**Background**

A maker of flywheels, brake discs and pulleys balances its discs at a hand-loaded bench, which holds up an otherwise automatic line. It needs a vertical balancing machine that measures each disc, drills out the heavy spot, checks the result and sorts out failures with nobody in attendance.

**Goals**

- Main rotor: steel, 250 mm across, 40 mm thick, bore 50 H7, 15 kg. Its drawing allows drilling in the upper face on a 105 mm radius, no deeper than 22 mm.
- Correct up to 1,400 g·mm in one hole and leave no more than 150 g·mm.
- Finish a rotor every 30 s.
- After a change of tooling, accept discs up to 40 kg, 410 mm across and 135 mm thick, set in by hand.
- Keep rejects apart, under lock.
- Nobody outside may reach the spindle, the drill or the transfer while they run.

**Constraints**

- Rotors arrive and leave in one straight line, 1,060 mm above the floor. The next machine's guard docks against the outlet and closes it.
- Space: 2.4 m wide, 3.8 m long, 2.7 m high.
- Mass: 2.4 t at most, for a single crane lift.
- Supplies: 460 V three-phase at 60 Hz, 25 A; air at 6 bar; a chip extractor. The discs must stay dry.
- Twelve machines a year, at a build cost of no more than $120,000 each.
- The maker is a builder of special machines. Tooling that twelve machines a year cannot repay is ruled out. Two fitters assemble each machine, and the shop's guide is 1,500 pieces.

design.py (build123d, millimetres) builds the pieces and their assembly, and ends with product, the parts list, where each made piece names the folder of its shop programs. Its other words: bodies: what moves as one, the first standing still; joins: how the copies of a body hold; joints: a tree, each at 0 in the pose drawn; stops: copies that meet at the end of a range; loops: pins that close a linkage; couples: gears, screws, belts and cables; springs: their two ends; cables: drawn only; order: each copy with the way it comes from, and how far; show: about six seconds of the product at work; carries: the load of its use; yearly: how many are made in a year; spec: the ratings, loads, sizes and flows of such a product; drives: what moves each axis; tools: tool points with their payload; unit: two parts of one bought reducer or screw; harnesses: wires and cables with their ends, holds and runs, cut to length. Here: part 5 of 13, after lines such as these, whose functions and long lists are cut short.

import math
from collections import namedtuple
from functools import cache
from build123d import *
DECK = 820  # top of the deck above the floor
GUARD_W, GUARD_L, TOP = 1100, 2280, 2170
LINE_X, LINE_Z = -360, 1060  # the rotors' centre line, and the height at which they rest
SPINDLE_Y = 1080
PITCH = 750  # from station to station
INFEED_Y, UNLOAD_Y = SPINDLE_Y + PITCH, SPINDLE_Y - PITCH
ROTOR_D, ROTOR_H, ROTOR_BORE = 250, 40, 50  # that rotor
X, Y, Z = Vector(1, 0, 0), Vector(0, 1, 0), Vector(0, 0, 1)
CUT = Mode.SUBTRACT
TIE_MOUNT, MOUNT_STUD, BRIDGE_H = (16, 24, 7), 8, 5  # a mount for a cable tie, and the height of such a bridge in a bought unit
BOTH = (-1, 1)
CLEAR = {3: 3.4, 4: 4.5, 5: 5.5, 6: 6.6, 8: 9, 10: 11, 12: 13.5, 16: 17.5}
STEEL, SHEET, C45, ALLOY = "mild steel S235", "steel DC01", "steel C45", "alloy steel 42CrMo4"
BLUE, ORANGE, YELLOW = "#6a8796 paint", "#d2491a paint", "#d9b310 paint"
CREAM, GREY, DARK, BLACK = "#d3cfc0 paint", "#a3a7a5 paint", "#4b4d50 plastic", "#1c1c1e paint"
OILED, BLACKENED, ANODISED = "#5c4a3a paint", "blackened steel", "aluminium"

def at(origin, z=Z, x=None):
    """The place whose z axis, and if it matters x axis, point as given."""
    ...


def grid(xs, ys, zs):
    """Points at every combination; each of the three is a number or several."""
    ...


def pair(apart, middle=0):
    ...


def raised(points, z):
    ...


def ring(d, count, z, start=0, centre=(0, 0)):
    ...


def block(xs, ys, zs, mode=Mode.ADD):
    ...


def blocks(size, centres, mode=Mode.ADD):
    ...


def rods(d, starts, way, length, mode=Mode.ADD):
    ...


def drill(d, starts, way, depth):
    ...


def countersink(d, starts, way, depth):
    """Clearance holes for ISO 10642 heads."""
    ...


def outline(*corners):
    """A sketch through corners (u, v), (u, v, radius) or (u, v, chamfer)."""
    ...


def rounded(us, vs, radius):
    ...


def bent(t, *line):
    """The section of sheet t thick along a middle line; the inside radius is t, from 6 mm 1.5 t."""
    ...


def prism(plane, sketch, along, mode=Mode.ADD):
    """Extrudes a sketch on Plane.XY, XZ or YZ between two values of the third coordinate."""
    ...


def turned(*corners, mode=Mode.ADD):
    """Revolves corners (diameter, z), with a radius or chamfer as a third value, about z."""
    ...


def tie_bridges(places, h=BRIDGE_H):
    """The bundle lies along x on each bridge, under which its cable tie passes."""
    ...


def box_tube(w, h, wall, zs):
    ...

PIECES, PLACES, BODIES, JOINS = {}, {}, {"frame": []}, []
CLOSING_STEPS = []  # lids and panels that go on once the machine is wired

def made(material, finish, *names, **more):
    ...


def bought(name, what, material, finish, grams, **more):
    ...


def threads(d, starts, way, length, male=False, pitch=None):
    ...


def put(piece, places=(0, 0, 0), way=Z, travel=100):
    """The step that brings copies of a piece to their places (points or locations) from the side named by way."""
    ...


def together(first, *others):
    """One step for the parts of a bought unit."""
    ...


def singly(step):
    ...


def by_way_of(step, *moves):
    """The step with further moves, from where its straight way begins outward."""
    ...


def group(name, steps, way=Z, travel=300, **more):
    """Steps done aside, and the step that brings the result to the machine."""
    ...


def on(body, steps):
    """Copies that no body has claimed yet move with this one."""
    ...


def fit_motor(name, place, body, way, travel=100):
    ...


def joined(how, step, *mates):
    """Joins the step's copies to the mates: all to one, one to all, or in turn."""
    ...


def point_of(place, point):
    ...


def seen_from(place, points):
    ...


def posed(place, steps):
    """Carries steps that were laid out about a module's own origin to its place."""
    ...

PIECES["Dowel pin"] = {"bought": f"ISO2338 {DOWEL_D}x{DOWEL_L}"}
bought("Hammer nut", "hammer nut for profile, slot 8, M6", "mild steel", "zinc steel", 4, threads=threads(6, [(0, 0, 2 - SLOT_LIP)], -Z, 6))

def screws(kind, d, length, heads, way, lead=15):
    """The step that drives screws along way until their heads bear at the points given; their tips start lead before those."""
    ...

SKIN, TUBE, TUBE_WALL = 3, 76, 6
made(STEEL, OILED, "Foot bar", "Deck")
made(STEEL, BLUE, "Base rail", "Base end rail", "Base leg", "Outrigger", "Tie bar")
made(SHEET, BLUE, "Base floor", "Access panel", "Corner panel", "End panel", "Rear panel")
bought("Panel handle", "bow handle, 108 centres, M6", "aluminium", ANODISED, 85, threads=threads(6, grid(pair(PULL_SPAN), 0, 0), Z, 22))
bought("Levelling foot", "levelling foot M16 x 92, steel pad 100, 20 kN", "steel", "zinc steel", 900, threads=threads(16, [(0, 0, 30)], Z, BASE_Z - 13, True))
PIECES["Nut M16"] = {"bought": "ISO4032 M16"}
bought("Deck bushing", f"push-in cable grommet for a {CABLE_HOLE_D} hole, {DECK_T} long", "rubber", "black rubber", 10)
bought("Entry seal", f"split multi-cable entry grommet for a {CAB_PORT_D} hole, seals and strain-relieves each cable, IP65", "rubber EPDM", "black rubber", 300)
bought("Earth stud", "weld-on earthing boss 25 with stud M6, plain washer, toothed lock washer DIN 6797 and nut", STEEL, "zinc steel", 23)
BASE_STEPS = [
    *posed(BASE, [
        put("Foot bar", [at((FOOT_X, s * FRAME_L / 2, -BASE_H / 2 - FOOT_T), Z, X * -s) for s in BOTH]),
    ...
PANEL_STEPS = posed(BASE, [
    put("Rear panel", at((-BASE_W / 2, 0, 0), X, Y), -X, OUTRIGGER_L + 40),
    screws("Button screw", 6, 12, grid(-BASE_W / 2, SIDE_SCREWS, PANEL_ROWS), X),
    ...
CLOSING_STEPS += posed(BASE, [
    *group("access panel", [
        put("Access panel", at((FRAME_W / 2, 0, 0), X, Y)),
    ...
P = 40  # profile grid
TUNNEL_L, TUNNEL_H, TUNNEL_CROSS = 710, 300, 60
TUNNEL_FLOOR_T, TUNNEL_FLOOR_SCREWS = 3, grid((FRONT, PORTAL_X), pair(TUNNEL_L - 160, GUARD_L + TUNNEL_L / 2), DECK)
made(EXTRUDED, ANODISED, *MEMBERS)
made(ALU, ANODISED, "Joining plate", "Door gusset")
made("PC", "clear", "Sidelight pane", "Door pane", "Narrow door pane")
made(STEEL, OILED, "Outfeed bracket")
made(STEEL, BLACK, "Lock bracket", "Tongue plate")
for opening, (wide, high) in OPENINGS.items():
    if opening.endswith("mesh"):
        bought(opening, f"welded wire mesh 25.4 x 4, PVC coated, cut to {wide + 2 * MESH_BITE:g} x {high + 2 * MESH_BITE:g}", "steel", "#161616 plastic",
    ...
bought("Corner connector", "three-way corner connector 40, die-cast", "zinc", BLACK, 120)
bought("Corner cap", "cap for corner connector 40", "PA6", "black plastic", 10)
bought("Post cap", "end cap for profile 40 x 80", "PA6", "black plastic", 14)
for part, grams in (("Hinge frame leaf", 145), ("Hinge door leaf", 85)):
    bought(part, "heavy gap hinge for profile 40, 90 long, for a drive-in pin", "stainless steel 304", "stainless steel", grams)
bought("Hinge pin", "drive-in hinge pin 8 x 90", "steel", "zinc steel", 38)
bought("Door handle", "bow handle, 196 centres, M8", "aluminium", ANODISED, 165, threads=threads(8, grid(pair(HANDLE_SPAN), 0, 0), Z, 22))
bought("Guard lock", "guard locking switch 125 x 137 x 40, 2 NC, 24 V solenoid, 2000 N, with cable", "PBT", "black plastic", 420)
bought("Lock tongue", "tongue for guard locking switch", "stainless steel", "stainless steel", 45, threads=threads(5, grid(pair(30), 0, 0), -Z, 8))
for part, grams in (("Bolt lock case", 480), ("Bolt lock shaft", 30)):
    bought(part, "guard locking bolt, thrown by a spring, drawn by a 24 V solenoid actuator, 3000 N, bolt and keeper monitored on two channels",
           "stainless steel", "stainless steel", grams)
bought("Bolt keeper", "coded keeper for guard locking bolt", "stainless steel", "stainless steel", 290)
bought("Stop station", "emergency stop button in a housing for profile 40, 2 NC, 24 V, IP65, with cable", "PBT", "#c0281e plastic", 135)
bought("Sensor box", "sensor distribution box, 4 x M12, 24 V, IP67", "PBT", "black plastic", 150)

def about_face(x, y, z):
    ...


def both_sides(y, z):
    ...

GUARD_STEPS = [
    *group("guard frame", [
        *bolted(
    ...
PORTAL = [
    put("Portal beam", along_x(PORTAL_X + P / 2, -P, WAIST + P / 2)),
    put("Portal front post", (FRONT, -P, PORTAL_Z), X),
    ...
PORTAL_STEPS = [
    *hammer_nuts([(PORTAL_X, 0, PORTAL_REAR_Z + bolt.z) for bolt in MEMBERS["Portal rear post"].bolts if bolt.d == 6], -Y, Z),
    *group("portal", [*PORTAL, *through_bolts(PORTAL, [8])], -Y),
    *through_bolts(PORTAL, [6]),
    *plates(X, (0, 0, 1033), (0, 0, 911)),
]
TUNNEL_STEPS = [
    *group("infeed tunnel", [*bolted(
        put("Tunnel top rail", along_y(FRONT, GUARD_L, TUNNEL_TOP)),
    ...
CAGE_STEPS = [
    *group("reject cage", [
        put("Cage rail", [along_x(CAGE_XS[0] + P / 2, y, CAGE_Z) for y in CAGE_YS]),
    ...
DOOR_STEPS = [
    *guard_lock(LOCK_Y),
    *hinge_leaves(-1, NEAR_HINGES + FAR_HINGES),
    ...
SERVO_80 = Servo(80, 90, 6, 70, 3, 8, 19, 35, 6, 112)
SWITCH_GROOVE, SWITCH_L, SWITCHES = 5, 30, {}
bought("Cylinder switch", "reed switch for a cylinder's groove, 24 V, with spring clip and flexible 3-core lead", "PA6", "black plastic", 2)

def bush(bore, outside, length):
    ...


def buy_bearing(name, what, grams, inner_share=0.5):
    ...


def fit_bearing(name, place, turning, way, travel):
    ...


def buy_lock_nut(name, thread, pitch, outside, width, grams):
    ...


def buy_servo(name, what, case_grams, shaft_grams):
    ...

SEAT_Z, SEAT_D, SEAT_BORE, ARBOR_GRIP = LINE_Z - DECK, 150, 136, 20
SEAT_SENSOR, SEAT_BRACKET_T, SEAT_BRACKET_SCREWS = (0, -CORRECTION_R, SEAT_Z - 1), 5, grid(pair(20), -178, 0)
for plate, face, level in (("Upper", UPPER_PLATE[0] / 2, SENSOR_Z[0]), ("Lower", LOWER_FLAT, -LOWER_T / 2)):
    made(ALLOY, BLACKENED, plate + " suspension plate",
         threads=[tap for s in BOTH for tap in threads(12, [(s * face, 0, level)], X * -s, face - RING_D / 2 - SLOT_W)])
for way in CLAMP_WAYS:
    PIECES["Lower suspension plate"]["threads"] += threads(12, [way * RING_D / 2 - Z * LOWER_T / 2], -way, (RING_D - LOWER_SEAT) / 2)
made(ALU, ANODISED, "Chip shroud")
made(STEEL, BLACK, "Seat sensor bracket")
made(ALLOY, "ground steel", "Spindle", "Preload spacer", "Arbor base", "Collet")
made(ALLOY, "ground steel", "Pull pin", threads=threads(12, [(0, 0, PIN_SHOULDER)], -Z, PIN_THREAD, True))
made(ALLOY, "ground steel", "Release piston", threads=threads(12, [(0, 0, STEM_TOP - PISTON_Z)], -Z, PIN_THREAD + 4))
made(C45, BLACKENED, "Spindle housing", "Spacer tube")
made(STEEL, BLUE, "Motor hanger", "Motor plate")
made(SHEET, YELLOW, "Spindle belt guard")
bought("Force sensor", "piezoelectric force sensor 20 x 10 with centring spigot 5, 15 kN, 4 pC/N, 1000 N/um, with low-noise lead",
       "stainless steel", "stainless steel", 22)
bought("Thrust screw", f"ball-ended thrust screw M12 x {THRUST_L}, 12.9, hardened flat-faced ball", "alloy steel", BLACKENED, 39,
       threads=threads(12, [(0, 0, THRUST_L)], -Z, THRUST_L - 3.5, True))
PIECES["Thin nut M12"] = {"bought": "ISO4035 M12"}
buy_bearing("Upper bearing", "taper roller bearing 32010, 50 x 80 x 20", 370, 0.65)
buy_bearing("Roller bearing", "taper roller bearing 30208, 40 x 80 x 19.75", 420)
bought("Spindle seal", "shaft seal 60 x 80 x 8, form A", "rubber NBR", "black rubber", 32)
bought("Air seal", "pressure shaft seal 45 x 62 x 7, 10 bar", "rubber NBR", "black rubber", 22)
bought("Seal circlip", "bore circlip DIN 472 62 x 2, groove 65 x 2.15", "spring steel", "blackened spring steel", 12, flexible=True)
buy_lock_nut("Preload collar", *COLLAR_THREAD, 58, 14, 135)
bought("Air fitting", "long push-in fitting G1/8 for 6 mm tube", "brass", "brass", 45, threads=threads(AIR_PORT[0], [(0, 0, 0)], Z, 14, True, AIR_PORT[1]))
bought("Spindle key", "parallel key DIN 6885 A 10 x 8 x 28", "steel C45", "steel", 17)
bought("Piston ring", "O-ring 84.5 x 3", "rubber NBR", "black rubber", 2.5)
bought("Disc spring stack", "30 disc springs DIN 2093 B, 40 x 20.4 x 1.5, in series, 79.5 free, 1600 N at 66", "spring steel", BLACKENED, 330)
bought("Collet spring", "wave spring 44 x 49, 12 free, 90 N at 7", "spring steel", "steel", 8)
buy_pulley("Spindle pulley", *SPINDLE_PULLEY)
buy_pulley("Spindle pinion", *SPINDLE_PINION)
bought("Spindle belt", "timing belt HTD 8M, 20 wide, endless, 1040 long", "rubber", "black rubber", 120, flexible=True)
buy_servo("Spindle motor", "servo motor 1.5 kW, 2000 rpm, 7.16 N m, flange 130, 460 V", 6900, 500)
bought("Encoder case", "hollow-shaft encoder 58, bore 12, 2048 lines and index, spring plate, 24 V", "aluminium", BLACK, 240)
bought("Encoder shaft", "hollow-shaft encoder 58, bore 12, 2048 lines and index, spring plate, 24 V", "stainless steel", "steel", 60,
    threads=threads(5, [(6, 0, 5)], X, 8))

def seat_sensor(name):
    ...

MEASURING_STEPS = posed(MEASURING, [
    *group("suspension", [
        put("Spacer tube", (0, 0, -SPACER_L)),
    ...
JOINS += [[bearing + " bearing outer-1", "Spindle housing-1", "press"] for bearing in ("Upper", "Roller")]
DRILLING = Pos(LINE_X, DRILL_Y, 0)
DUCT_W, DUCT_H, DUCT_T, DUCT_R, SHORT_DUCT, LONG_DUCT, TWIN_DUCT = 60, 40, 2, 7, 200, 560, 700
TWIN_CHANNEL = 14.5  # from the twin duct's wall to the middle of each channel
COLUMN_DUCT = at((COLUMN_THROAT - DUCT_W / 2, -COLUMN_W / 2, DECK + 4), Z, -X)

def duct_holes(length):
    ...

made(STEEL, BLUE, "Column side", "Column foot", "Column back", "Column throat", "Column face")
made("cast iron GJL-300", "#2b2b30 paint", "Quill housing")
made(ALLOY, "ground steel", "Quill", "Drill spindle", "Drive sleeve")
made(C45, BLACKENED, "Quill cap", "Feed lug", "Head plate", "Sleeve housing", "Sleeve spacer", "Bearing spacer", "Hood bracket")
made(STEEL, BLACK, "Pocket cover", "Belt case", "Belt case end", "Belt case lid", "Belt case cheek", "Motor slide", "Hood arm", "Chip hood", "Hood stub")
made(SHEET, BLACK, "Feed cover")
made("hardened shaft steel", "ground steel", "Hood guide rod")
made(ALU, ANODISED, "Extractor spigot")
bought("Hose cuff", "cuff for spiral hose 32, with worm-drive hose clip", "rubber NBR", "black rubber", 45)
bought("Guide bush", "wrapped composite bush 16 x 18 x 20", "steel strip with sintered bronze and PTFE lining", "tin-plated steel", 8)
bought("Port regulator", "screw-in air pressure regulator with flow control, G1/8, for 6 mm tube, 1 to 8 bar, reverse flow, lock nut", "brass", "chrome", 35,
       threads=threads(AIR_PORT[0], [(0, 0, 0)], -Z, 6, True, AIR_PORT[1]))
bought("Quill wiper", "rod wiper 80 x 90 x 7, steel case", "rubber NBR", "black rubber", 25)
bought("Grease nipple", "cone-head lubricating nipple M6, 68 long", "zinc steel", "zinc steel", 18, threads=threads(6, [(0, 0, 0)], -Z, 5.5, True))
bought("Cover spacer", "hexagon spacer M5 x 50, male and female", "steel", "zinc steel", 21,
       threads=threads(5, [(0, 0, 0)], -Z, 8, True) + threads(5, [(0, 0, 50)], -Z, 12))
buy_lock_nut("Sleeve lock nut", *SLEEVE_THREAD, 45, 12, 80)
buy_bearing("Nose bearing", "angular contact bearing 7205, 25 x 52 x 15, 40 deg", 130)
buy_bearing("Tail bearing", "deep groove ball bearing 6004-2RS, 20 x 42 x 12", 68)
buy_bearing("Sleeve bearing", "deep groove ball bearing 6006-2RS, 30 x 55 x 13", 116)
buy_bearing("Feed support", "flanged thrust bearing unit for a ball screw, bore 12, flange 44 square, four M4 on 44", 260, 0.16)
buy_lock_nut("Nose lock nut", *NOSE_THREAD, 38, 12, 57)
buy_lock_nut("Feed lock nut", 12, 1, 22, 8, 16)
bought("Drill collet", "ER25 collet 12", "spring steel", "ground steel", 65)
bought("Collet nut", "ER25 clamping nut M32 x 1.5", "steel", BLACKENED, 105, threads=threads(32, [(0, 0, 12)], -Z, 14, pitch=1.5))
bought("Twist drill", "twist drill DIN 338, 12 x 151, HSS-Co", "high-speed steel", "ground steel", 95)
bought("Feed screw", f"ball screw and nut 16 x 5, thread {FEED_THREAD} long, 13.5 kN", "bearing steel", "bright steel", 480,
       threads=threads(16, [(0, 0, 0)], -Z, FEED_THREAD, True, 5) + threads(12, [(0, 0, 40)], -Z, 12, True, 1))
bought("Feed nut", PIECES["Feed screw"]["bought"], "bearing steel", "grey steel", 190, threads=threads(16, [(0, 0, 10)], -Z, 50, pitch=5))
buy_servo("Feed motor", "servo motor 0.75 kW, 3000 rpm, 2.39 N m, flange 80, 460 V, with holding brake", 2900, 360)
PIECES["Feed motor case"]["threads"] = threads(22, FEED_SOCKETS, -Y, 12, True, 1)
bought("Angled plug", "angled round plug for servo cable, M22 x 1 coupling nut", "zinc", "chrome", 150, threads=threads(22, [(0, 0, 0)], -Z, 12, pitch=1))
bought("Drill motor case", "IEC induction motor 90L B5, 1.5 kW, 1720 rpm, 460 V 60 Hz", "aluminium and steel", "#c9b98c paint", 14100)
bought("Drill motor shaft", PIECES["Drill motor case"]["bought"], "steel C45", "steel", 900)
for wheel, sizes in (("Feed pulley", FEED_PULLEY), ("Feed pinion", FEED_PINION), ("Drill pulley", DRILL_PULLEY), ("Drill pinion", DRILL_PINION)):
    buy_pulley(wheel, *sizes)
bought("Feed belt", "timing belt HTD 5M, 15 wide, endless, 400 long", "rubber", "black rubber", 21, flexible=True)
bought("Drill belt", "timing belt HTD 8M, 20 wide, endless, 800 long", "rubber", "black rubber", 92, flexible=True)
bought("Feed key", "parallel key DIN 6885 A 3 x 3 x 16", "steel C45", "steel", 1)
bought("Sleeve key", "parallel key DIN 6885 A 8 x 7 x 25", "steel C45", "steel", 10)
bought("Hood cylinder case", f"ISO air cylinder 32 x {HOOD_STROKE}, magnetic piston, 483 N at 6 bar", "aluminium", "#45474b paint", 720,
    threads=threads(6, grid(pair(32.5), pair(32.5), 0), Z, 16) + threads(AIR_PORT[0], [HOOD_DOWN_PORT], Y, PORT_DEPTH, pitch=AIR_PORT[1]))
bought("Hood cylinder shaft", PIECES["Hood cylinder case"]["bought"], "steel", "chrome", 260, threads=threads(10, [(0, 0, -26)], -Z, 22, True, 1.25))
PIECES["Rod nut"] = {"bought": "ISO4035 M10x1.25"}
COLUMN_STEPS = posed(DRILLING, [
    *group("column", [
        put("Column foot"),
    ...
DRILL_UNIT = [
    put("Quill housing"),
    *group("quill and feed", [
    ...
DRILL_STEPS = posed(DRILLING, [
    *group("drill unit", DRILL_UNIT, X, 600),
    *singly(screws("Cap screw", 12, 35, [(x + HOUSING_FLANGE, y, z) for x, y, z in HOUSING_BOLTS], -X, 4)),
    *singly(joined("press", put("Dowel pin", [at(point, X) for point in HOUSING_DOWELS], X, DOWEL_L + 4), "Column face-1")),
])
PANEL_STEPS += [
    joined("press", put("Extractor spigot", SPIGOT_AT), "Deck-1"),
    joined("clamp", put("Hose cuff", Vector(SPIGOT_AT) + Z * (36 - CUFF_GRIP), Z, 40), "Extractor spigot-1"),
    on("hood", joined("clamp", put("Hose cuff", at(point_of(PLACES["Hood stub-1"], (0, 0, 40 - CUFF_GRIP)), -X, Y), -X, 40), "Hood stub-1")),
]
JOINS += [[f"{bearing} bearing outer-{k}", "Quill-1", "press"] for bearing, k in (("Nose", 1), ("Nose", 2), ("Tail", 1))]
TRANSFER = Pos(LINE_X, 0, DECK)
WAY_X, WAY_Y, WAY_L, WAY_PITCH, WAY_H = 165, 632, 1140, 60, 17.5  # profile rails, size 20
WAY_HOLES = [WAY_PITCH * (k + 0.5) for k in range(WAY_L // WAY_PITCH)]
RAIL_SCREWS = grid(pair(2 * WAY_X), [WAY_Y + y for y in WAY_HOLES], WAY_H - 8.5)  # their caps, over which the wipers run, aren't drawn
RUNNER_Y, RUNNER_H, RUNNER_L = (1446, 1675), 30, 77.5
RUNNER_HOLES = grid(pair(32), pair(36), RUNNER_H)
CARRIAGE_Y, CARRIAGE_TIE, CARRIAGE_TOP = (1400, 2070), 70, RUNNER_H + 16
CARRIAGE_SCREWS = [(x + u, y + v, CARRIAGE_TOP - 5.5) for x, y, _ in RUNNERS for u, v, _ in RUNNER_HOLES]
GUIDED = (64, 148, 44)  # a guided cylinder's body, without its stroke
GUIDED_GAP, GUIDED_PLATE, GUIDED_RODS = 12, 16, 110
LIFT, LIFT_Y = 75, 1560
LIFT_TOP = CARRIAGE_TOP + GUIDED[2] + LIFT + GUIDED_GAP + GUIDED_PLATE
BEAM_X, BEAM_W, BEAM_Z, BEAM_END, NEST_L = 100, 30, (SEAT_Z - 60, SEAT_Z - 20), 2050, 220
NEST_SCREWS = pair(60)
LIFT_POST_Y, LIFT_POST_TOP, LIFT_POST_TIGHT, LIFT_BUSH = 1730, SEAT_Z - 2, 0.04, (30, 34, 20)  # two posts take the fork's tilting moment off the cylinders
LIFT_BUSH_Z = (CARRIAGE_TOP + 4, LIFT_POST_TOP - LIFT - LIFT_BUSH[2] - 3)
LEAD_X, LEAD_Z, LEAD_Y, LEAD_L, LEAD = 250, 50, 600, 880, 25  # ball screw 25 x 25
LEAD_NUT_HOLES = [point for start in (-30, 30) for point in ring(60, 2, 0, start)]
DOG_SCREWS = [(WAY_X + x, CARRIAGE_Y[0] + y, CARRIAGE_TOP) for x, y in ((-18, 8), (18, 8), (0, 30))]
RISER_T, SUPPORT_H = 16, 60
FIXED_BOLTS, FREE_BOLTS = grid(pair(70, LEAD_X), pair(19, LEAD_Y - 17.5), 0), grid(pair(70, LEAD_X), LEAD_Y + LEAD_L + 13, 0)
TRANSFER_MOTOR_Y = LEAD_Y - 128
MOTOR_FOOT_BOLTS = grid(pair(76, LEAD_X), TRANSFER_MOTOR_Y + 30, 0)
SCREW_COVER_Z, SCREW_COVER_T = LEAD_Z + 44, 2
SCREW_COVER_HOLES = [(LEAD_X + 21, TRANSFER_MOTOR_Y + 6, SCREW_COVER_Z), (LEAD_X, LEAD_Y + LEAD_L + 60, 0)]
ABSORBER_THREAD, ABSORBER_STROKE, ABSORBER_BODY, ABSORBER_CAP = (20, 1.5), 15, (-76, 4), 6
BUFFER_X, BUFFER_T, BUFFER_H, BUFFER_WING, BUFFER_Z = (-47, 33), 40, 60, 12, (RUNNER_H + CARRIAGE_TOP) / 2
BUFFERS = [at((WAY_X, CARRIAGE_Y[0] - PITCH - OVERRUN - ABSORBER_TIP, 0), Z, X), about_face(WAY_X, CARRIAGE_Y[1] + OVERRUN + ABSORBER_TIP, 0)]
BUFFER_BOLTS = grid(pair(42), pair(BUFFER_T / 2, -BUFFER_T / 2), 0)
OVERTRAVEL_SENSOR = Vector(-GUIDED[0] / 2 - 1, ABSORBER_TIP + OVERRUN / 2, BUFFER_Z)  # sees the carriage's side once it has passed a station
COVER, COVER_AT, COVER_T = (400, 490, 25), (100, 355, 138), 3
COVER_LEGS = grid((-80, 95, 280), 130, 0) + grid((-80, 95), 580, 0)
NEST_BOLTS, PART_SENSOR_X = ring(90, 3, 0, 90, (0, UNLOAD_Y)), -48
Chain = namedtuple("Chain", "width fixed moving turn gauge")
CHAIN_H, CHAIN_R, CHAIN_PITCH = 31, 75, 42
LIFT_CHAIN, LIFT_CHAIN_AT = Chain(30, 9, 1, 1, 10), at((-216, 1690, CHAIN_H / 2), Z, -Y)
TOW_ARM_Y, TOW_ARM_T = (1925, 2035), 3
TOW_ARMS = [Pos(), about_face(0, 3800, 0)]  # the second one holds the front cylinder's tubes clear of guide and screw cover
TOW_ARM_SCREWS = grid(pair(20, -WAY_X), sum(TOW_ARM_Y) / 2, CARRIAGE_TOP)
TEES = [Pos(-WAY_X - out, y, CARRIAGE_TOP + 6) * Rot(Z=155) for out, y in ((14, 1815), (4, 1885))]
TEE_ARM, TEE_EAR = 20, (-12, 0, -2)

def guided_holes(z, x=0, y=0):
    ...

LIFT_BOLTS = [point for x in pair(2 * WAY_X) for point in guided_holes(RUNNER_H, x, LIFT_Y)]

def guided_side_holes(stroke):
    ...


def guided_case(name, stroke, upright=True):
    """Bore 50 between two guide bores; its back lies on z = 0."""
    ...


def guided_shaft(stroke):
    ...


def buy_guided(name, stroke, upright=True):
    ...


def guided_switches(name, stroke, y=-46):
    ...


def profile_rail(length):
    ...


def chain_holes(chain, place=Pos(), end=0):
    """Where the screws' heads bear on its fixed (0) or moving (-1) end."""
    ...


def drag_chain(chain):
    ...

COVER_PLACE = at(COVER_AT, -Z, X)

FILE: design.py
def make_cover_leg():
    return bush(CLEAR[8], 20, COVER_AT[2] - COVER_T)


def make_cover_mesh():
    """Flattened expanded metal, with openings for the nest's post and the screws."""
    (w, h, _), (x0, y0, _), across, along = COVER, COVER_AT, 24, 52
    diamond = outline((0, -0.4 * along), (0.4 * across, 0), (0, 0.4 * along), (-0.4 * across, 0)).wire()
    columns, rows = int(w / across) - 1, int(h / along) - 1
    middles = [Vector(x0 + i * across / 2, y0 + j * along / 2) for i in range(-columns, columns + 1) for j in range(-rows, rows + 1) if (i + j) % 2]
    rounds = [(Vector(0, UNLOAD_Y), 27)] + [(Vector(leg), 7.5) for leg in COVER_LEGS]
    openings = [Pos(middle) * diamond for middle in middles if all((middle - centre).length > radius + 0.42 * along for centre, radius in rounds)]
    openings += [Pos(centre) * Wire.make_circle(radius) for centre, radius in rounds]
    sheet = Face(rounded(pair(w, x0), pair(h, y0), 3).wire(), openings)
    with BuildPart() as mesh:
        extrude(sheet, amount=2, dir=Z, clean=False)
    return mesh.part


made(STEEL, ORANGE, "Lift beam", "Lift pad", "Lift yoke", "Lift guide")
made(C45, "ground steel", "Lift post")
made(STEEL, BLACKENED, "Carriage", "Nut dog", "Motor foot", "Support riser", "Buffer block", "Nest foot", "Nest post", "Cover leg")
made(C45, BLACKENED, "Unload nest")
made("PA6 cast", "black plastic", "Rotor nest")
made(SHEET, GREY, "Cover frame", "Tow arm", "Screw cover")
bought("Lift bush", "wrapped composite bush 30 x 34 x 20", "steel strip with sintered bronze and PTFE lining", "tin-plated steel", 30)
bought("Lift chain", f"drag chain 25 x 20 inside, R 75, travel {PITCH}", "pa6 glass filled", "black plastic", 400)
bought("Air tee", "push-in tee for 6 mm tube, with mounting ear, 10 bar", "PBT", "black plastic", 9)
bought("Cover mesh", "flattened expanded metal 24 x 52 x 2, cut to 400 x 490", "mild steel", YELLOW, 1150)
bought("Guide rail", f"profile rail 20 x {WAY_L}", "bearing steel", "ground steel", round(2.21 * WAY_L))
bought("Runner block", "runner block for profile rail 20, 17.7 kN, with wipers", "bearing steel", "grey steel", 300, threads=threads(5, RUNNER_HOLES, -Z, 6))
bought("Transfer screw", f"ball screw and nut 25 x {LEAD}, thread {LEAD_L} long, 12 kN", "bearing steel", "bright steel", 3300,
       threads=threads(25, [(0, 0, 0)], Z, LEAD_L, True, LEAD) + threads(20, [(0, 0, -53)], Z, 20, True, 1))

bought("Transfer nut", PIECES["Transfer screw"]["bought"], "bearing steel", "grey steel", 700, threads=threads(25, [(0, 0, -12)], Z, 57, pitch=LEAD))
buy_bearing("Fixed support", "fixed screw support BK20, angular contact pair", 1158, 0.09)
buy_bearing("Free support", "free screw support BF20, deep groove bearing", 770, 0.055)
buy_lock_nut("Transfer lock nut", 20, 1, 32, 10, 36)
bought("Bellows coupling", "bellows coupling 49 x 59, clamp hubs, bores 19 and 17, 15 N m", "aluminium and stainless steel", ANODISED, 215)
buy_servo("Transfer motor", "servo motor 0.75 kW, 3000 rpm, 2.39 N m, flange 80, 460 V", 2050, 250)
buy_guided("Lift cylinder", LIFT)
bought("Part sensor", "inductive sensor M12, flush, 2 mm, PNP 24 V, with lead (the unload nest's with M12 plug)", "brass", "chrome", 28,
       threads=threads(12, [(0, 0, 0)], -Z, 14, True, 1))
bought("Shock absorber", f"hydraulic shock absorber M20 x 1.5, stroke {ABSORBER_STROKE}, 80 J, self-compensating, with lock nut", "steel", BLACKENED, 190,
       threads=threads(ABSORBER_THREAD[0], [(0, 0, ABSORBER_BODY[1])], -Z, ABSORBER_BODY[1] + BUFFER_T, True, ABSORBER_THREAD[1]))


def on_lead(y):
    return at((LEAD_X, y, LEAD_Z), Y, X)


BEAMS = ("Lift beam-1", "Lift beam-2")
TRANSFER_STEPS = posed(TRANSFER, [
    put("Guide rail", grid(pair(2 * WAY_X), WAY_Y, 0)),
    screws("Cap screw", 5, 20, RAIL_SCREWS, -Z),
    *on("carriage", [
        *[put("Runner block", [(-WAY_X, y, 0), about_face(WAY_X, y, 0)], Y, WAY_Y + WAY_L - y + 50) for y in RUNNER_Y],
        *group("carriage", [
            put("Carriage"),
            joined("press", put("Lift post", grid(pair(2 * WAY_X), LIFT_POST_Y, 0)), "Carriage-1"),
            *[fit_motor("Lift cylinder", (x, LIFT_Y, CARRIAGE_TOP), "lift fork", Z) for x in pair(2 * WAY_X)],
            screws("Cap screw", 10, 30, LIFT_BOLTS, Z),
        ]),
        screws("Cap screw", 5, 16, CARRIAGE_SCREWS, -Z),
        guided_switches("Lift cylinder", LIFT, -20),
        *[step for place in TOW_ARMS for step in posed(place, [
            put("Tow arm"), screws("Button screw", 5, 12, raised(TOW_ARM_SCREWS, CARRIAGE_TOP + TOW_ARM_T), -Z)])],
        put("Air tee", TEES),
        screws("Cap screw", 4, 12, [point_of(tee, TEE_EAR) for tee in TEES], -Z),
    ]),
    put("Lift chain", LIFT_CHAIN_AT, -X, 40),
    screws("Cap screw", 4, 12, chain_holes(LIFT_CHAIN, LIFT_CHAIN_AT), -Z, 30),
    on("carriage", screws("Cap screw", 4, 12, chain_holes(LIFT_CHAIN, LIFT_CHAIN_AT, -1), -Z, 30)),
    put("Motor foot"),
    screws("Cap screw", 8, 30, raised(MOTOR_FOOT_BOLTS, RISER_T), -Z),
    put("Support riser"),
    *group("transfer screw", [
        together(on("transfer screw", put("Transfer screw", on_lead(LEAD_Y))), on("carriage", put("Transfer nut", on_lead(CARRIAGE_Y[0])))),
        *on("carriage", [
            put("Nut dog", way=Y),
            screws("Cap screw", 6, 20, [(LEAD_X + u, CARRIAGE_Y[0] - 12, LEAD_Z + v) for u, v, _ in LEAD_NUT_HOLES], Y),
        ]),
        fit_bearing("Fixed support", on_lead(LEAD_Y - 35), "transfer screw", -Y, 90),
        on("transfer screw", put("Transfer lock nut", on_lead(LEAD_Y - 45), -Y, 60)),
        fit_bearing("Free support", on_lead(LEAD_Y + LEAD_L), "transfer screw", Y, 30),
        joined("clamp", on("transfer screw", put("Bellows coupling", on_lead(TRANSFER_MOTOR_Y + 13) * Rot(Z=90), -Y, 40)), "Transfer screw-1",
            "Transfer motor shaft-1"),
    ]),
    screws("Cap screw", 8, 80, raised(FIXED_BOLTS + FREE_BOLTS, RISER_T + SUPPORT_H - 8.5), -Z),
    on("carriage", screws("Cap screw", 8, 30, raised(DOG_SCREWS, CARRIAGE_TOP + 20), -Z)),
    fit_motor("Transfer motor", on_lead(TRANSFER_MOTOR_Y) * Rot(Z=90), "transfer screw", -Y, 50),
    screws("Cap screw", 6, 20, [(u, TRANSFER_MOTOR_Y - SERVO_80.flange, v) for u, v, _ in ring(SERVO_80.bolts, 4, 0, 45, (LEAD_X, LEAD_Z))], Y, 110),
    *[step for place in BUFFERS for step in posed(place, [
        *group(f"buffer at {place.position.Y:g}", [
            put("Buffer block"), put("Shock absorber", at((0, 0, BUFFER_Z), Y, X), -Y, 70), put("Part sensor", at(OVERTRAVEL_SENSOR, X), -X, 30)]),
        screws("Cap screw", 8, 80, raised(BUFFER_BOLTS, BUFFER_H), -Z)])],
    *on("lift fork", [
        *group("lift fork", [
            put("Lift beam", grid((BEAM_X, -BEAM_X), 0, 0)),
            joined("weld", put("Lift yoke", way=-Z), *BEAMS),
            joined("weld", put("Lift pad", both_sides(LIFT_Y, LIFT_TOP)), *BEAMS),
            joined("weld", put("Lift guide", both_sides(LIFT_POST_Y, 0)), *BEAMS),
            *[joined("press", put("Lift bush", grid((WAY_X, -WAY_X), LIFT_POST_Y, z), Z * s), "Lift guide-1", "Lift guide-2") for z, s in zip(LIFT_BUSH_Z, BOTH)],
            put("Rotor nest", both_sides(SPINDLE_Y, BEAM_Z[1]) + both_sides(INFEED_Y, BEAM_Z[1])),
            screws("Flat screw", 6, 25, grid(pair(2 * BEAM_X), [y + v for y in (SPINDLE_Y, INFEED_Y) for v in NEST_SCREWS], BEAM_Z[1] + 10), -Z),
        ]),
        screws("Cap screw", 10, 30, raised(LIFT_BOLTS, LIFT_TOP + 16), -Z),
    ]),
    put("Screw cover"),
    screws("Button screw", 5, 12, raised(SCREW_COVER_HOLES[:1], SCREW_COVER_Z + SCREW_COVER_T), -Z),
    screws("Button screw", 8, 25, raised(SCREW_COVER_HOLES[1:], SCREW_COVER_T), -Z),
    *group("nest post", [put("Nest foot"), joined("weld", put("Nest post", (0, UNLOAD_Y, 0)), "Nest foot-1")]),
    screws("Cap screw", 8, 30, raised(NEST_BOLTS, 12), -Z),
    put("Cover leg", COVER_LEGS),
    *group("drive cover", [put("Cover frame", COVER_PLACE), joined("weld", put("Cover mesh", (0, 0, COVER_AT[2])), "Cover frame-1")]),
    screws("Cap screw", 8, 150, raised(COVER_LEGS, COVER_AT[2]), -Z),
    *group("unload nest", [put("Unload nest", (0, UNLOAD_Y, SEAT_Z)), put("Part sensor", (PART_SENSOR_X, UNLOAD_Y, SEAT_Z - 1), -Z, 30)]),
    screws("Cap screw", 10, 30, [(0, UNLOAD_Y, SEAT_Z - 3)], -Z),
])
JOINS += [["Free support inner-1", "Transfer screw-1", "press"]]

# ---------------------------------------------------------------- reject handler: x and y from the unload nest, z from the floor

REJECT = Pos(LINE_X, UNLOAD_Y, 0)
MAST, MAST_AT, MAST_TOP, MAST_FOOT_T, MAST_CAP_T = 102, (-211, 211), 1441, 16, 6
MAST_BOLTS = grid(pair(70, MAST_AT[0]), pair(144, MAST_AT[1]), DECK + MAST_FOOT_T)
JIB_L, JIB_TOP = 420, 1429
JIB_X, JIB_FACE = MAST_AT[0] + MAST / 2, MAST_AT[1] - MAST / 2
REACH, DROP, GRIP_STROKE = 200, 100, 12  # the slide waits over the track, out of the rotors' way
SLIDE_TOP, ADAPTER_T, ADAPTER_H = 1413, 16, 150
SLIDE_Z, SHELF_Z = SLIDE_TOP - GUIDED[0] / 2, SLIDE_TOP - GUIDED[0]
REJECT_CHAIN, CHAIN_X, CHAIN_Y, CHAIN_Z = Chain(41, 5, 3, -1, 50), 53, 110, 1430
ADAPTER_X, ADAPTER_Z = GUIDED[0] / 2, CHAIN_Z - 2 * CHAIN_R - CHAIN_H / 2
REACH_PLACE = at((ADAPTER_X + ADAPTER_T + GUIDED_PLATE + GUIDED_GAP + GUIDED[2] + REACH - 4, 0, SLIDE_Z), -X, -Z)
DROP_PLACE = at((0, 0, SLIDE_TOP), -Z, X)
SHELF_BOLTS = [point_of(REACH_PLACE, hole) for hole in guided_side_holes(REACH)]
DROP_BOLTS = [point_of(DROP_PLACE, hole) for hole in guided_side_holes(DROP)]
ADAPTER_BOLTS = grid(ADAPTER_X, pair(130), pair(40, SLIDE_Z))
# A rail on the slide runs in a block under the shelf, and takes the load's moment off the reach cylinder
SHELF_T, REACH_RAIL_L, REACH_ARM = 16, 280, (25, 35)
REACH_RAIL = at((ADAPTER_X + ADAPTER_T, 0, SHELF_Z - SHELF_T - RUNNER_H), Z, -Y)
REACH_RAIL_SCREWS = grid(0, [y for y in WAY_HOLES if y < REACH_RAIL_L], WAY_H - 8.5)
REACH_ARM_BOLTS = grid(0, -ADAPTER_T, pair(19, -REACH_ARM[1] / 2))
REACH_RUNNER = REACH_RAIL * Pos(0, 41)
REACH_RUNNER_SCREWS = raised(seen_from(REACH_RUNNER, RUNNER_HOLES), SHELF_Z - 5.5)
GRIPPER_Z = SLIDE_TOP - GUIDED[2] - DROP - GUIDED_GAP - GUIDED_PLATE
GRIPPER_W, GRIPPER_H, JAW_T, JAW_RODS, PISTON_Y = 112, 36, 14, pair(76), 10
FINGER_Y, FINGER_W, FINGER_T, LIP, LIP_T = ROTOR_D / 2 + GRIP_STROKE - 1, 60, 11, 9, 6
GRIPPER_L, LIP_Z = 2 * (FINGER_Y - JAW_T - GRIP_STROKE), LINE_Z - 1 + DROP - GRIPPER_Z
FINGER_SCREWS, GRIPPER_PORTS = grid(pair(36), FINGER_Y + FINGER_T, -24), grid(-GRIPPER_W / 2, (10, 26), -24)
JAW_SWITCH = at(((SWITCH_GROOVE - GRIPPER_W) / 2, PISTON_Y + 6, -5.5), Y, X)  # tells that the jaws have closed on a rotor
CHAIN_HOLES, TOWED_HOLES = (chain_holes(REJECT_CHAIN, Pos(CHAIN_X, CHAIN_Y, CHAIN_Z), end) for end in (0, -1))
LEDGE_SCREWS = grid((90, 230), JIB_FACE, 1388)
TOW_SCREWS = grid(ADAPTER_X + ADAPTER_T / 2, (25, 60), ADAPTER_Z)
JIB_DUCT = at((-127, MAST_AT[1] - 11, JIB_TOP), X, Y)
MAST_DUCT = at((MAST_AT[0] - MAST / 2, MAST_AT[1] - 11, MAST_TOP - 4 - LONG_DUCT), Z, Y)
DEVICE_TAGS = grid(MAST_AT[0] + 26, MAST_AT[1] - MAST / 2, (1317, 1339))
TRACK_GAUGE, TRACK_W, TRACK_L, TRACK_FALL, WHEEL_D, WHEEL_PITCH = 140, 28, 1020, 3, 48, 51
TRACK_PLACE = Pos(-REACH, 0, LINE_Z - 3) * Rot(Y=-TRACK_FALL) * Pos(65, 0, 0)  # the upper end, on the wheels' tops
TRACK_HOLES = [(-WHEEL_PITCH * k, 0, -42) for k in (3, 10)]
STAND_HOLES = [point_of(TRACK_PLACE, hole) for hole in TRACK_HOLES]
STAND_T, STAND_BOLTS = 5, grid(0, pair(70), 0)
# Width and bolts of each stand. The low one, with two bolts beside each leg, takes the whole knock of a rotor on the stop: 1.65 kN, 120 MPa.
TRACK_STANDS = {"High track stand": (40, STAND_BOLTS), "Low track stand": (100, grid(pair(70), pair(130), 0))}
TRACK_STOP_T, BUFFER_L, TRACK_BUFFERS = 16, 20, grid(-TRACK_L, pair(30), 20)
TRACK_EDGE, TRACK_GUIDE_L = -16, TRACK_L - 110
LANE_SENSOR = about_face(-145, SEAT_SENSOR[1], DECK)  # covered while a rotor lies where the next would be set down


def make_mast_foot():
    with BuildPart() as foot:
        block(pair(MAST + 16, MAST_AT[0]), pair(176, MAST_AT[1]), (DECK, DECK + MAST_FOOT_T))
        drill(CLEAR[12], MAST_BOLTS, -Z, MAST_FOOT_T)
    return foot.part


def make_mast():
    with BuildPart() as mast:
        box_tube(MAST, MAST, TUBE_WALL, (DECK + MAST_FOOT_T, MAST_TOP - MAST_CAP_T))
        drill(5, [point_of(MAST_DUCT, hole) - Vector(MAST_AT) for hole in duct_holes(LONG_DUCT)], X, TUBE_WALL)
    return mast.part


def make_device_tag():
    with BuildPart() as tag:
        prism(Plane.XY, rounded(29, 16, 1), (0, 0.8))
    return tag.part


def make_mast_cap():
    with BuildPart() as cap:
        prism(Plane.XY, rounded(MAST, MAST, TUBE_WALL + 4), (0, MAST_CAP_T))
    return cap.part


def make_jib():
    along = (JIB_X, JIB_X + JIB_L)
    with BuildPart() as jib:
        for side, radius, mode in ((MAST, TUBE_WALL + 4, Mode.ADD), (MAST - 2 * TUBE_WALL, 4, CUT)):
            prism(Plane.YZ, rounded(pair(side, MAST_AT[1]), pair(side, JIB_TOP - MAST / 2), radius), along, mode)
        drill(5, [point_of(JIB_DUCT, hole) for hole in duct_holes(SHORT_DUCT)], -Z, TUBE_WALL)
        drill(6, LEDGE_SCREWS, Y, TUBE_WALL)
        drill_for_mounts("Jib-1", TUBE_WALL)
    return jib.part


def make_slide_shelf():
    with BuildPart() as shelf:
        block((58, JIB_X + JIB_L), (-GUIDED[1] / 2, JIB_FACE), (SHELF_Z - SHELF_T, SHELF_Z))
        drill(CLEAR[10], SHELF_BOLTS, -Z, SHELF_T)
        drill(CLEAR[5], REACH_RUNNER_SCREWS, -Z, SHELF_T)
        drill(10, REACH_RUNNER_SCREWS, Z, SHELF_T)
    return shelf.part


def make_reach_rail():
    return profile_rail(REACH_RAIL_L)

def make_reach_arm():
    with BuildPart() as arm:
        block(REACH_ARM[0], (0, REACH_RAIL_L), (-REACH_ARM[1], 0))
        drill(5, raised(REACH_RAIL_SCREWS, 0), -Z, 15)
        drill(8, REACH_ARM_BOLTS, Y, ADAPTER_T + 23)
    return arm.part


def make_reach_cylinder_case():
    return guided_case("Reach cylinder", REACH, False)


def make_reach_cylinder_shaft():
    return guided_shaft(REACH)


def make_drop_cylinder_case():
    return guided_case("Drop cylinder", DROP)


def make_drop_cylinder_shaft():
    return guided_shaft(DROP)


def make_slide_adapter():
    """Its rebate squares it on the reach cylinder's plate."""
    with BuildPart() as plate:
        block((ADAPTER_X, ADAPTER_X + ADAPTER_T), GUIDED[1] + 10, (ADAPTER_Z, ADAPTER_Z + ADAPTER_H))
        block((ADAPTER_X + ADAPTER_T - 4, ADAPTER_X + ADAPTER_T), GUIDED[1] + 10, (SHELF_Z + 2, ADAPTER_Z + ADAPTER_H), CUT)
        countersink(10, ADAPTER_BOLTS, X, ADAPTER_T)
        countersink(8, seen_from(REACH_RAIL, REACH_ARM_BOLTS), X, ADAPTER_T)
        drill(CLEAR[10], DROP_BOLTS, X, ADAPTER_T)
        drill(5, TOW_SCREWS, Z, 14)
    return plate.part


def make_gripper_case():
    with BuildPart() as case:
        prism(Plane.XZ, rounded(GRIPPER_W, (-GRIPPER_H, 0), 2), GRIPPER_L)
        for s in BOTH:
            for d, depth in ((30, 10 + GRIP_STROKE), (12.06, GRIPPER_L)):
                drill(d, grid(JAW_RODS, s * PISTON_Y, -GRIPPER_H / 2), Y * s, depth)
        blocks((SWITCH_GROOVE, 2 * GRIPPER_L, SWITCH_GROOVE), [JAW_SWITCH.position], CUT)
        drill(CLEAR[10], guided_holes(0), -Z, GRIPPER_H)
        drill(17, guided_holes(-GRIPPER_H), Z, 21)
        rods(10, GRIPPER_PORTS, -X, 10)  # push-in fittings
        drill_for_mounts("Gripper case-1", MOUNT_STUD + 1)
    return case.part


def make_gripper_jaw():
    """A cross plate on two piston rods."""
    pistons = grid(JAW_RODS, PISTON_Y + GRIP_STROKE, -GRIPPER_H / 2)
    with BuildPart() as jaw:
        prism(Plane.XZ, rounded(GRIPPER_W - 12, (1 - GRIPPER_H, -1), 2), (FINGER_Y - JAW_T, FINGER_Y))
        rods(29.9, pistons, Y, 10)
        rods(12, pistons, Y, GRIPPER_L / 2 - PISTON_Y)
        drill(6, FINGER_SCREWS, -Y, FINGER_T + JAW_T)
    return jaw.part


def make_gripper_finger():
    """Closes on the rotor's rim, with its lip under the rotor."""
    with BuildPart() as finger:
        block(FINGER_W, (FINGER_Y, FINGER_Y + FINGER_T), (LIP_Z - LIP_T, -1))
        block(FINGER_W, (FINGER_Y - LIP, FINGER_Y), (LIP_Z - LIP_T, LIP_Z))
        countersink(6, FINGER_SCREWS, -Y, FINGER_T)
    return finger.part


def make_drag_chain():
    return drag_chain(REJECT_CHAIN)


def make_chain_ledge():
    level = CHAIN_Z - CHAIN_H / 2 - 2
    with BuildPart() as ledge:
        prism(Plane.YZ, bent(4, (CHAIN_Y - 28, level), (JIB_FACE - 2, level), (JIB_FACE - 2, level - 40)), (CHAIN_X + 6, JIB_X + JIB_L))
        drill(4, CHAIN_HOLES, -Z, 7)
        drill(CLEAR[6], LEDGE_SCREWS, -Y, 4)
        drill_for_mounts("Chain ledge-1", 4)
    return ledge.part


def make_tow_plate():
    x0, x1, y1 = ADAPTER_X, ADAPTER_X + ADAPTER_T, CHAIN_Y + 32
    with BuildPart() as plate:
        prism(Plane.XY, outline((x0, 15, 3), (x1, 15, 3), (x1, y1, 3), (-55, y1, 3), (-55, y1 - 64, 3), (x0, y1 - 64, 3)), (ADAPTER_Z - 4, ADAPTER_Z))
        drill(CLEAR[5], TOW_SCREWS, -Z, 4)
        drill(4, TOWED_HOLES, -Z, 8)
        drill_for_mounts("Tow plate-1", 4)
    return plate.part


def duct_bridges(length, channel):
    return [at((channel, DUCT_T, z), Y, -Z) for z in pair(min(0.6 * length, length - 110), length / 2)[::-1]]


def duct_channel(length, channels=(0,)):
    """Runs along z, with its floor on y = 0; each channel has two bridges for cable ties."""
    with BuildPart() as channel:
        block(DUCT_W, (0, 0.6 * DUCT_H), (0, length))
        block(DUCT_W - 2 * DUCT_T, (DUCT_T, DUCT_H), (0, length), CUT)
        drill(CLEAR[5], duct_holes(length), Y, DUCT_T)
        tie_bridges([place for x in channels for place in duct_bridges(length, x)])
    return channel.part


def duct_section(grow=0):
    """The floor lies on y = 0; the lid's corners are round."""
    side, top, radius = DUCT_W / 2 + grow, DUCT_H + grow, DUCT_R + grow
    return outline((-side, -grow), (side, -grow), (side, top, radius), (-side, top, radius))


def duct_lid(length):
    with BuildPart() as lid:
        prism(Plane.XY, duct_section(), (0, length))
        prism(Plane.XY, duct_section(-DUCT_T), (0, length), CUT)
        block(DUCT_W, (0, 0.6 * DUCT_H), (0, length), CUT)
    return lid.part


def make_short_duct():
    return duct_channel(SHORT_DUCT)


def make_short_duct_lid():
    return duct_lid(SHORT_DUCT)


def make_long_duct():
    return duct_channel(LONG_DUCT)


def make_long_duct_lid():
    return duct_lid(LONG_DUCT)


def make_twin_duct():
    """A wall down the middle keeps the power cable from the signals."""
    with BuildPart() as channel:
        add(duct_channel(TWIN_DUCT, pair(2 * TWIN_CHANNEL)))
        block(DUCT_T, (0, 0.6 * DUCT_H), (85, TWIN_DUCT - 85))
    return channel.part


def make_twin_duct_lid():
    zs = (0, TWIN_DUCT - 15)
    with BuildPart() as lid:
        add(duct_lid(TWIN_DUCT))
        block(8, (0.6 * DUCT_H, DUCT_H), zs)
        block(5, (0.6 * DUCT_H + DUCT_T, DUCT_H), zs, CUT)
    return lid.part


def make_duct_end():
    """Pushes into the duct, which lies toward -z, and laps its sides and lid."""
    with BuildPart() as end:
        prism(Plane.XY, rounded(DUCT_W + 3, (0, DUCT_H + 1.5), 1), (-14, 2))
        fillet(end.faces().sort_by(Axis.Z)[-1].edges(), 0.8)
        prism(Plane.XY, duct_section(), (-14, 0), CUT)
        prism(Plane.XY, duct_section(-DUCT_T), (-14, 0))
        prism(Plane.XY, duct_section(-2 * DUCT_T), 30, CUT)
    return end.part


def make_wheel_track():
    axles = grid([-WHEEL_PITCH * (k + 0.5) for k in range(TRACK_L // WHEEL_PITCH)], 0, -WHEEL_D / 2)
    with BuildPart() as track:
        block((-TRACK_L, 0), TRACK_W, (-54, TRACK_EDGE))
        block((-TRACK_L, 0), TRACK_W - 6, (-51, 0), CUT)
        rods(WHEEL_D, [(x, -8, z) for x, _, z in axles], Y, 16)
        rods(6, [(x, 3 - TRACK_W / 2, z) for x, _, z in axles], Y, TRACK_W - 6)
        for d, mode in ((12, Mode.ADD), (6, CUT)):
            rods(d, [(x, -TRACK_W / 2, z) for x, _, z in TRACK_HOLES], Y, TRACK_W, mode)  # tapped cross studs
    return track.part


def stirrup(inside, width, height, bolts, holes=0):
    """A bent U on z = 0, with holes across its legs at a height."""
    leg, top = (inside + STAND_T) / 2, height + 12
    with BuildPart() as stand:
        prism(Plane.YZ, bent(STAND_T, (-leg, top), (-leg, STAND_T / 2), (leg, STAND_T / 2), (leg, top)), width)
        drill(CLEAR[6], grid(holes, -inside, height), Y, 2 * inside)
        drill(CLEAR[8], bolts, Z, STAND_T)
    return stand.part


def make_high_track_stand():
    width, bolts = TRACK_STANDS["High track stand"]
    return stirrup(TRACK_GAUGE + TRACK_W, width, STAND_HOLES[0].Z - DECK, bolts)


def make_low_track_stand():
    width, bolts = TRACK_STANDS["Low track stand"]
    return stirrup(TRACK_GAUGE + TRACK_W, width, STAND_HOLES[1].Z - DECK, bolts)


def make_track_stop():
    """Ties the tracks' lower ends; the rotors run against its two buffers."""
    with BuildPart() as stop:
        prism(Plane.YZ, rounded(TRACK_GAUGE + TRACK_W + 12, (-60, 40), 6), (-TRACK_L - TRACK_STOP_T, -TRACK_L))
        drill(6, TRACK_BUFFERS, -X, TRACK_STOP_T)
    return stop.part


def make_buffer():
    with BuildPart() as buffer:
        turned((0, -16), (6, -16), (6, 0), (25, 0), (25, BUFFER_L), (0, BUFFER_L))
    return buffer.part


def make_track_guide():  # begins behind the gripper's fingers
    t = 3
    wall, level = ROTOR_D / 2 + 4 + t / 2, TRACK_EDGE - t / 2
    with BuildPart() as guide:
        prism(Plane.YZ, bent(t, ((TRACK_GAUGE + TRACK_W) / 2, level), (wall, level), (wall, 25)), TRACK_GUIDE_L)
    return guide.part


made(STEEL, BLUE, "Mast foot", "Mast", "Mast cap", "Jib", "Slide shelf")
made(STEEL, BLACK, "Chain ledge", "Tow plate", "High track stand", "Low track stand", "Track stop", "Track guide")
made(C45, BLACKENED, "Slide adapter", "Reach arm", "Gripper finger")
bought("Reach rail", f"profile rail 20 x {REACH_RAIL_L}", "bearing steel", "ground steel", round(2.21 * REACH_RAIL_L))
buy_guided("Reach cylinder", REACH, False)
buy_guided("Drop cylinder", DROP)
bought("Gripper case", f"wide two-jaw gripper, a twin air cylinder 30 to each jaw, stroke {GRIP_STROKE}, 700 N at 6 bar, spring held", "aluminium", ANODISED, 2100)
bought("Gripper jaw", PIECES["Gripper case"]["bought"], "steel", "steel", 580, threads=threads(6, [Vector(p) - Y * FINGER_T for p in FINGER_SCREWS], -Y, JAW_T))
bought("Drag chain", "drag chain 25 x 31 inside, R 75, travel 200", "pa6 glass filled", "black plastic", 380)
for size, length in (("Short", SHORT_DUCT), ("Long", LONG_DUCT), ("Twin", TWIN_DUCT)):
    for part in ("duct", "duct lid"):
        bought(f"{size} {part}", f"{size.lower()} aluminium cable duct 60 x 40 with lid and tie bridges, cut to {length}", "aluminium", ANODISED,
               round(0.5 * length))
bought("Duct end", "open end cap for cable duct 60 x 40, to clip on", "PA6", "black plastic", 12)
bought("Device tag", "self-adhesive device tag 29 x 16", "brass", "brass", 3)
bought("Buffer", "rubber buffer 25 x 20, stud M6", "rubber", "black rubber", 22, threads=threads(6, [(0, 0, 0)], -Z, 16, True))
bought("Wheel track", f"skate wheel track, wheels 48 at 51, {TRACK_L} long", "steel", BLACKENED, 3300,
       threads=[tap for s in BOTH for tap in threads(6, [(x, s * TRACK_W / 2, z) for x, _, z in TRACK_HOLES], Y * -s, 12)])


def duct(size, length, place):
    return posed(place, [put(size + " duct", way=Y, travel=50),
                         *singly(screws("Button screw", 5, 12, [(x, DUCT_T, z) for x, _, z in duct_holes(length)], -Y, 40))])


def shut_duct(size, length, place, ends=(1,)):
    """The ends are threaded onto the cables before these are laid."""
    return posed(place, [
        put(size + " duct lid", way=Y, travel=30),
        # the lid and the ends clip on by barbs that aren't drawn
        *[joined("clamp", put("Duct end", at((0, 0, length * (s > 0)), Z * s, X * s), Z * s, 20), size + " duct-1") for s in ends],
    ])


TRACK_STEPS = posed(REJECT, [
    *posed(LANE_SENSOR, seat_sensor("track sensor")),
    *[step for (name, (_, bolts)), hole in zip(TRACK_STANDS.items(), STAND_HOLES) for step in posed(Pos(hole.X, 0, DECK), [
        put(name), screws("Button screw", 8, 25, raised(bolts, STAND_T), -Z)])],
    *posed(TRACK_PLACE, [
        *group("reject track", [
            put("Wheel track", grid(0, pair(TRACK_GAUGE), 0)),
            joined("weld", put("Track stop", way=-X), "Wheel track-1", "Wheel track-2"),
            joined("weld", put("Track guide", [Pos(TRACK_GUIDE_L / 2 - TRACK_L, 0) * side for side in both_sides(0, 0)]), "Wheel track-2", "Wheel track-1"),
            put("Buffer", [at(point, X) for point in TRACK_BUFFERS], X, 30),
        ], -X, 650),
        *[screws("Button screw", 6, 12, [(x, s * ((TRACK_GAUGE + TRACK_W) / 2 + STAND_T), z)], Y * -s, 5) for s in BOTH for x, _, z in TRACK_HOLES],
    ]),
])

REJECT_STEPS = posed(REJECT, [
    *group("reject handler", [
        put("Mast foot"),
        joined("weld", put("Mast", (*MAST_AT, 0)), "Mast foot-1"),
        joined("weld", put("Jib", way=X), "Mast-1"),
        joined("weld", put("Mast cap", [(*MAST_AT, MAST_TOP - MAST_CAP_T), at((JIB_X + JIB_L, MAST_AT[1], JIB_TOP - MAST / 2), X, Y)], Z, 120), "Mast-1",
            "Jib-1"),
        joined("weld", put("Slide shelf", way=-Y), "Jib-1"),
        put("Chain ledge"),
        screws("Button screw", 6, 12, [(x, y - 4, z) for x, y, z in LEDGE_SCREWS], Y),
        put("Runner block", REACH_RUNNER, -Z),
        screws("Cap screw", 5, 16, REACH_RUNNER_SCREWS, -Z),
        fit_motor("Reach cylinder", REACH_PLACE, "reject slide", -Y),
        guided_switches("Reach cylinder", REACH),
        *on("reject slide", [
            *group("reject slide", [put("Slide adapter"), *posed(REACH_RAIL, [
                put("Reach arm", way=Y),
                screws("Flat screw", 8, 35, REACH_ARM_BOLTS, Y),
                put("Reach rail", way=Y, travel=REACH_RAIL_L),
                screws("Cap screw", 5, 20, REACH_RAIL_SCREWS, -Z),
            ])], -X, REACH_RAIL_L),
            screws("Flat screw", 10, 25, ADAPTER_BOLTS, X),
            fit_motor("Drop cylinder", DROP_PLACE, "gripper", -X),
            screws("Cap screw", 10, 30, [hole + X * ADAPTER_T for hole in DROP_BOLTS], -X),
            guided_switches("Drop cylinder", DROP),
            put("Tow plate", way=-Z),
            screws("Button screw", 5, 12, raised(TOW_SCREWS, ADAPTER_Z - 4), Z),
        ]),
        screws("Cap screw", 10, 30, raised(SHELF_BOLTS, SHELF_Z - SHELF_T), Z),  # tightened once the rail has lined the cylinder up
        *on("gripper", posed(Pos(0, 0, GRIPPER_Z), [
            together(put("Gripper case", way=-Z), *[on(jaw, put("Gripper jaw", place)) for jaw, place in zip(("far jaw", "near jaw"), both_sides(0, 0))]),
            screws("Cap screw", 10, 30, guided_holes(21 - GRIPPER_H), Z),
            joined("clamp", put("Cylinder switch", JAW_SWITCH, -X, 8), "Gripper case-1"),
            *[step for jaw, place in zip(("far jaw", "near jaw"), both_sides(0, 0)) for step in on(jaw, posed(place, [
                put("Gripper finger", way=Y), screws("Flat screw", 6, 25, FINGER_SCREWS, -Y)]))],
        ])),
        on("reject slide", put("Drag chain", (CHAIN_X, CHAIN_Y, CHAIN_Z), -X, 300)),
        screws("Cap screw", 4, 12, CHAIN_HOLES, -Z, 30),
        on("reject slide", screws("Cap screw", 4, 12, TOWED_HOLES, -Z, 30)),
        *duct("Short", SHORT_DUCT, JIB_DUCT),
        *duct("Long", LONG_DUCT, MAST_DUCT),
    ], path=[Z * 300, X * -30, Z * 400]),
    by_way_of(screws("Cap screw", 12, 35, MAST_BOLTS, -Z), X * -150, Z * 1500),
    joined("glue", put("Device tag", [at(point, -Y, X) for point in DEVICE_TAGS], -Y, 10), "Mast-1"),
]) + duct("Twin", TWIN_DUCT, DRILLING * COLUMN_DUCT)
CLOSING_STEPS += [*shut_duct("Short", SHORT_DUCT, REJECT * JIB_DUCT, BOTH), *shut_duct("Long", LONG_DUCT, REJECT * MAST_DUCT),
                  *shut_duct("Twin", TWIN_DUCT, DRILLING * COLUMN_DUCT)]

# ---------------------------------------------------------------- infeed conveyor: x from the rotors' line, z from the tail roller's axis

ROLLER_D, BAND_T, BED_W = 50, 2, 3 * P
ROLLER_Z = LINE_Z - BAND_T - ROLLER_D / 2
CONVEYOR = Pos(LINE_X, 0, ROLLER_Z)
LOADING_L = ROTOR_D + 35  # open belt before the tunnel's mouth, on which the rotors are set or arrive
INFEED_STOP_Y, TAIL_Y, HEAD_Y = INFEED_Y - ROTOR_D / 2, 1745, GUARD_L + TUNNEL_L + LOADING_L
HEAD_D = 90  # the driven roller is so large that its cheeks and worm box stay 7 under the belt's top
HEAD_DROP = (HEAD_D - ROLLER_D) / 2
HEAD_CHEEK_H = P + 2 * HEAD_DROP
BED_Y, BED_L, BED_T = TAIL_Y + 40, HEAD_Y - TAIL_Y - 95, (ROLLER_D - P) / 2
BED_HOLES = [(0, y, Y) for y in pair(BED_L - 80)]
TAIL_T, HEAD_T, HEAD_SEAT = 15, 16, 10  # the head roller runs in two bearings like the quill's upper one
CHEEK_HOLES = [(x, 0, X) for x in (80, 130)]
CONVEYOR_MOTOR_GLAND = (30, -120, 105)
STAND_Y, LEG_Y, LEG, LEG_FEET = 2170, 2500, 50, pair(350)
STAND_W, STAND_SCREWS, LEG_TOP = 80, 50, DECK - TUNNEL_FLOOR_T
SIDE_GUIDE_Y, SIDE_GUIDE_HOLES, SIDE_GUIDE_X, SIDE_GUIDE_T, SIDE_GUIDE_H = (1960, 2940), (2100, 2900), ROTOR_D / 2 + 2, 4, 100
FLARE_L, FLARE_ANGLE = 160, 12  # the guides open toward the loading end
WORM_BOLTS, WORM_SPIGOT, ROLLER_KEY_AT = ring(65, 4, 0, 45), 55, Pos(0, 0, BED_W / 2 + 45)
INFEED_STOP_T, INFEED_SENSOR_Z = 15, 37  # the sensor halts the belt
INFEED_STOP_SCREWS = grid(pair(BED_W + TAIL_T), INFEED_STOP_Y - INFEED_STOP_T, 0)
# Escapement: the rear pin holds the first rotor clear of the beams, against the front guide, where a sensor sees it. With the queue at rest the front pin
# enters the wedge behind that rotor; then the rear pin lets it go. Neither pin goes back until the other's switch says that it is out. Both work at 2 bar.
STOPPER_Y, STOPPER_Z, STOPPER_STROKE, STOPPER_PIN = (2100, 2334), 38, 60, 16
STOPPERS = {name: at((s * (SIDE_GUIDE_X + SIDE_GUIDE_T), y, STOPPER_Z), X * -s, Y) for name, s, y in zip(("stopper", "queue stopper"), BOTH, STOPPER_Y)}
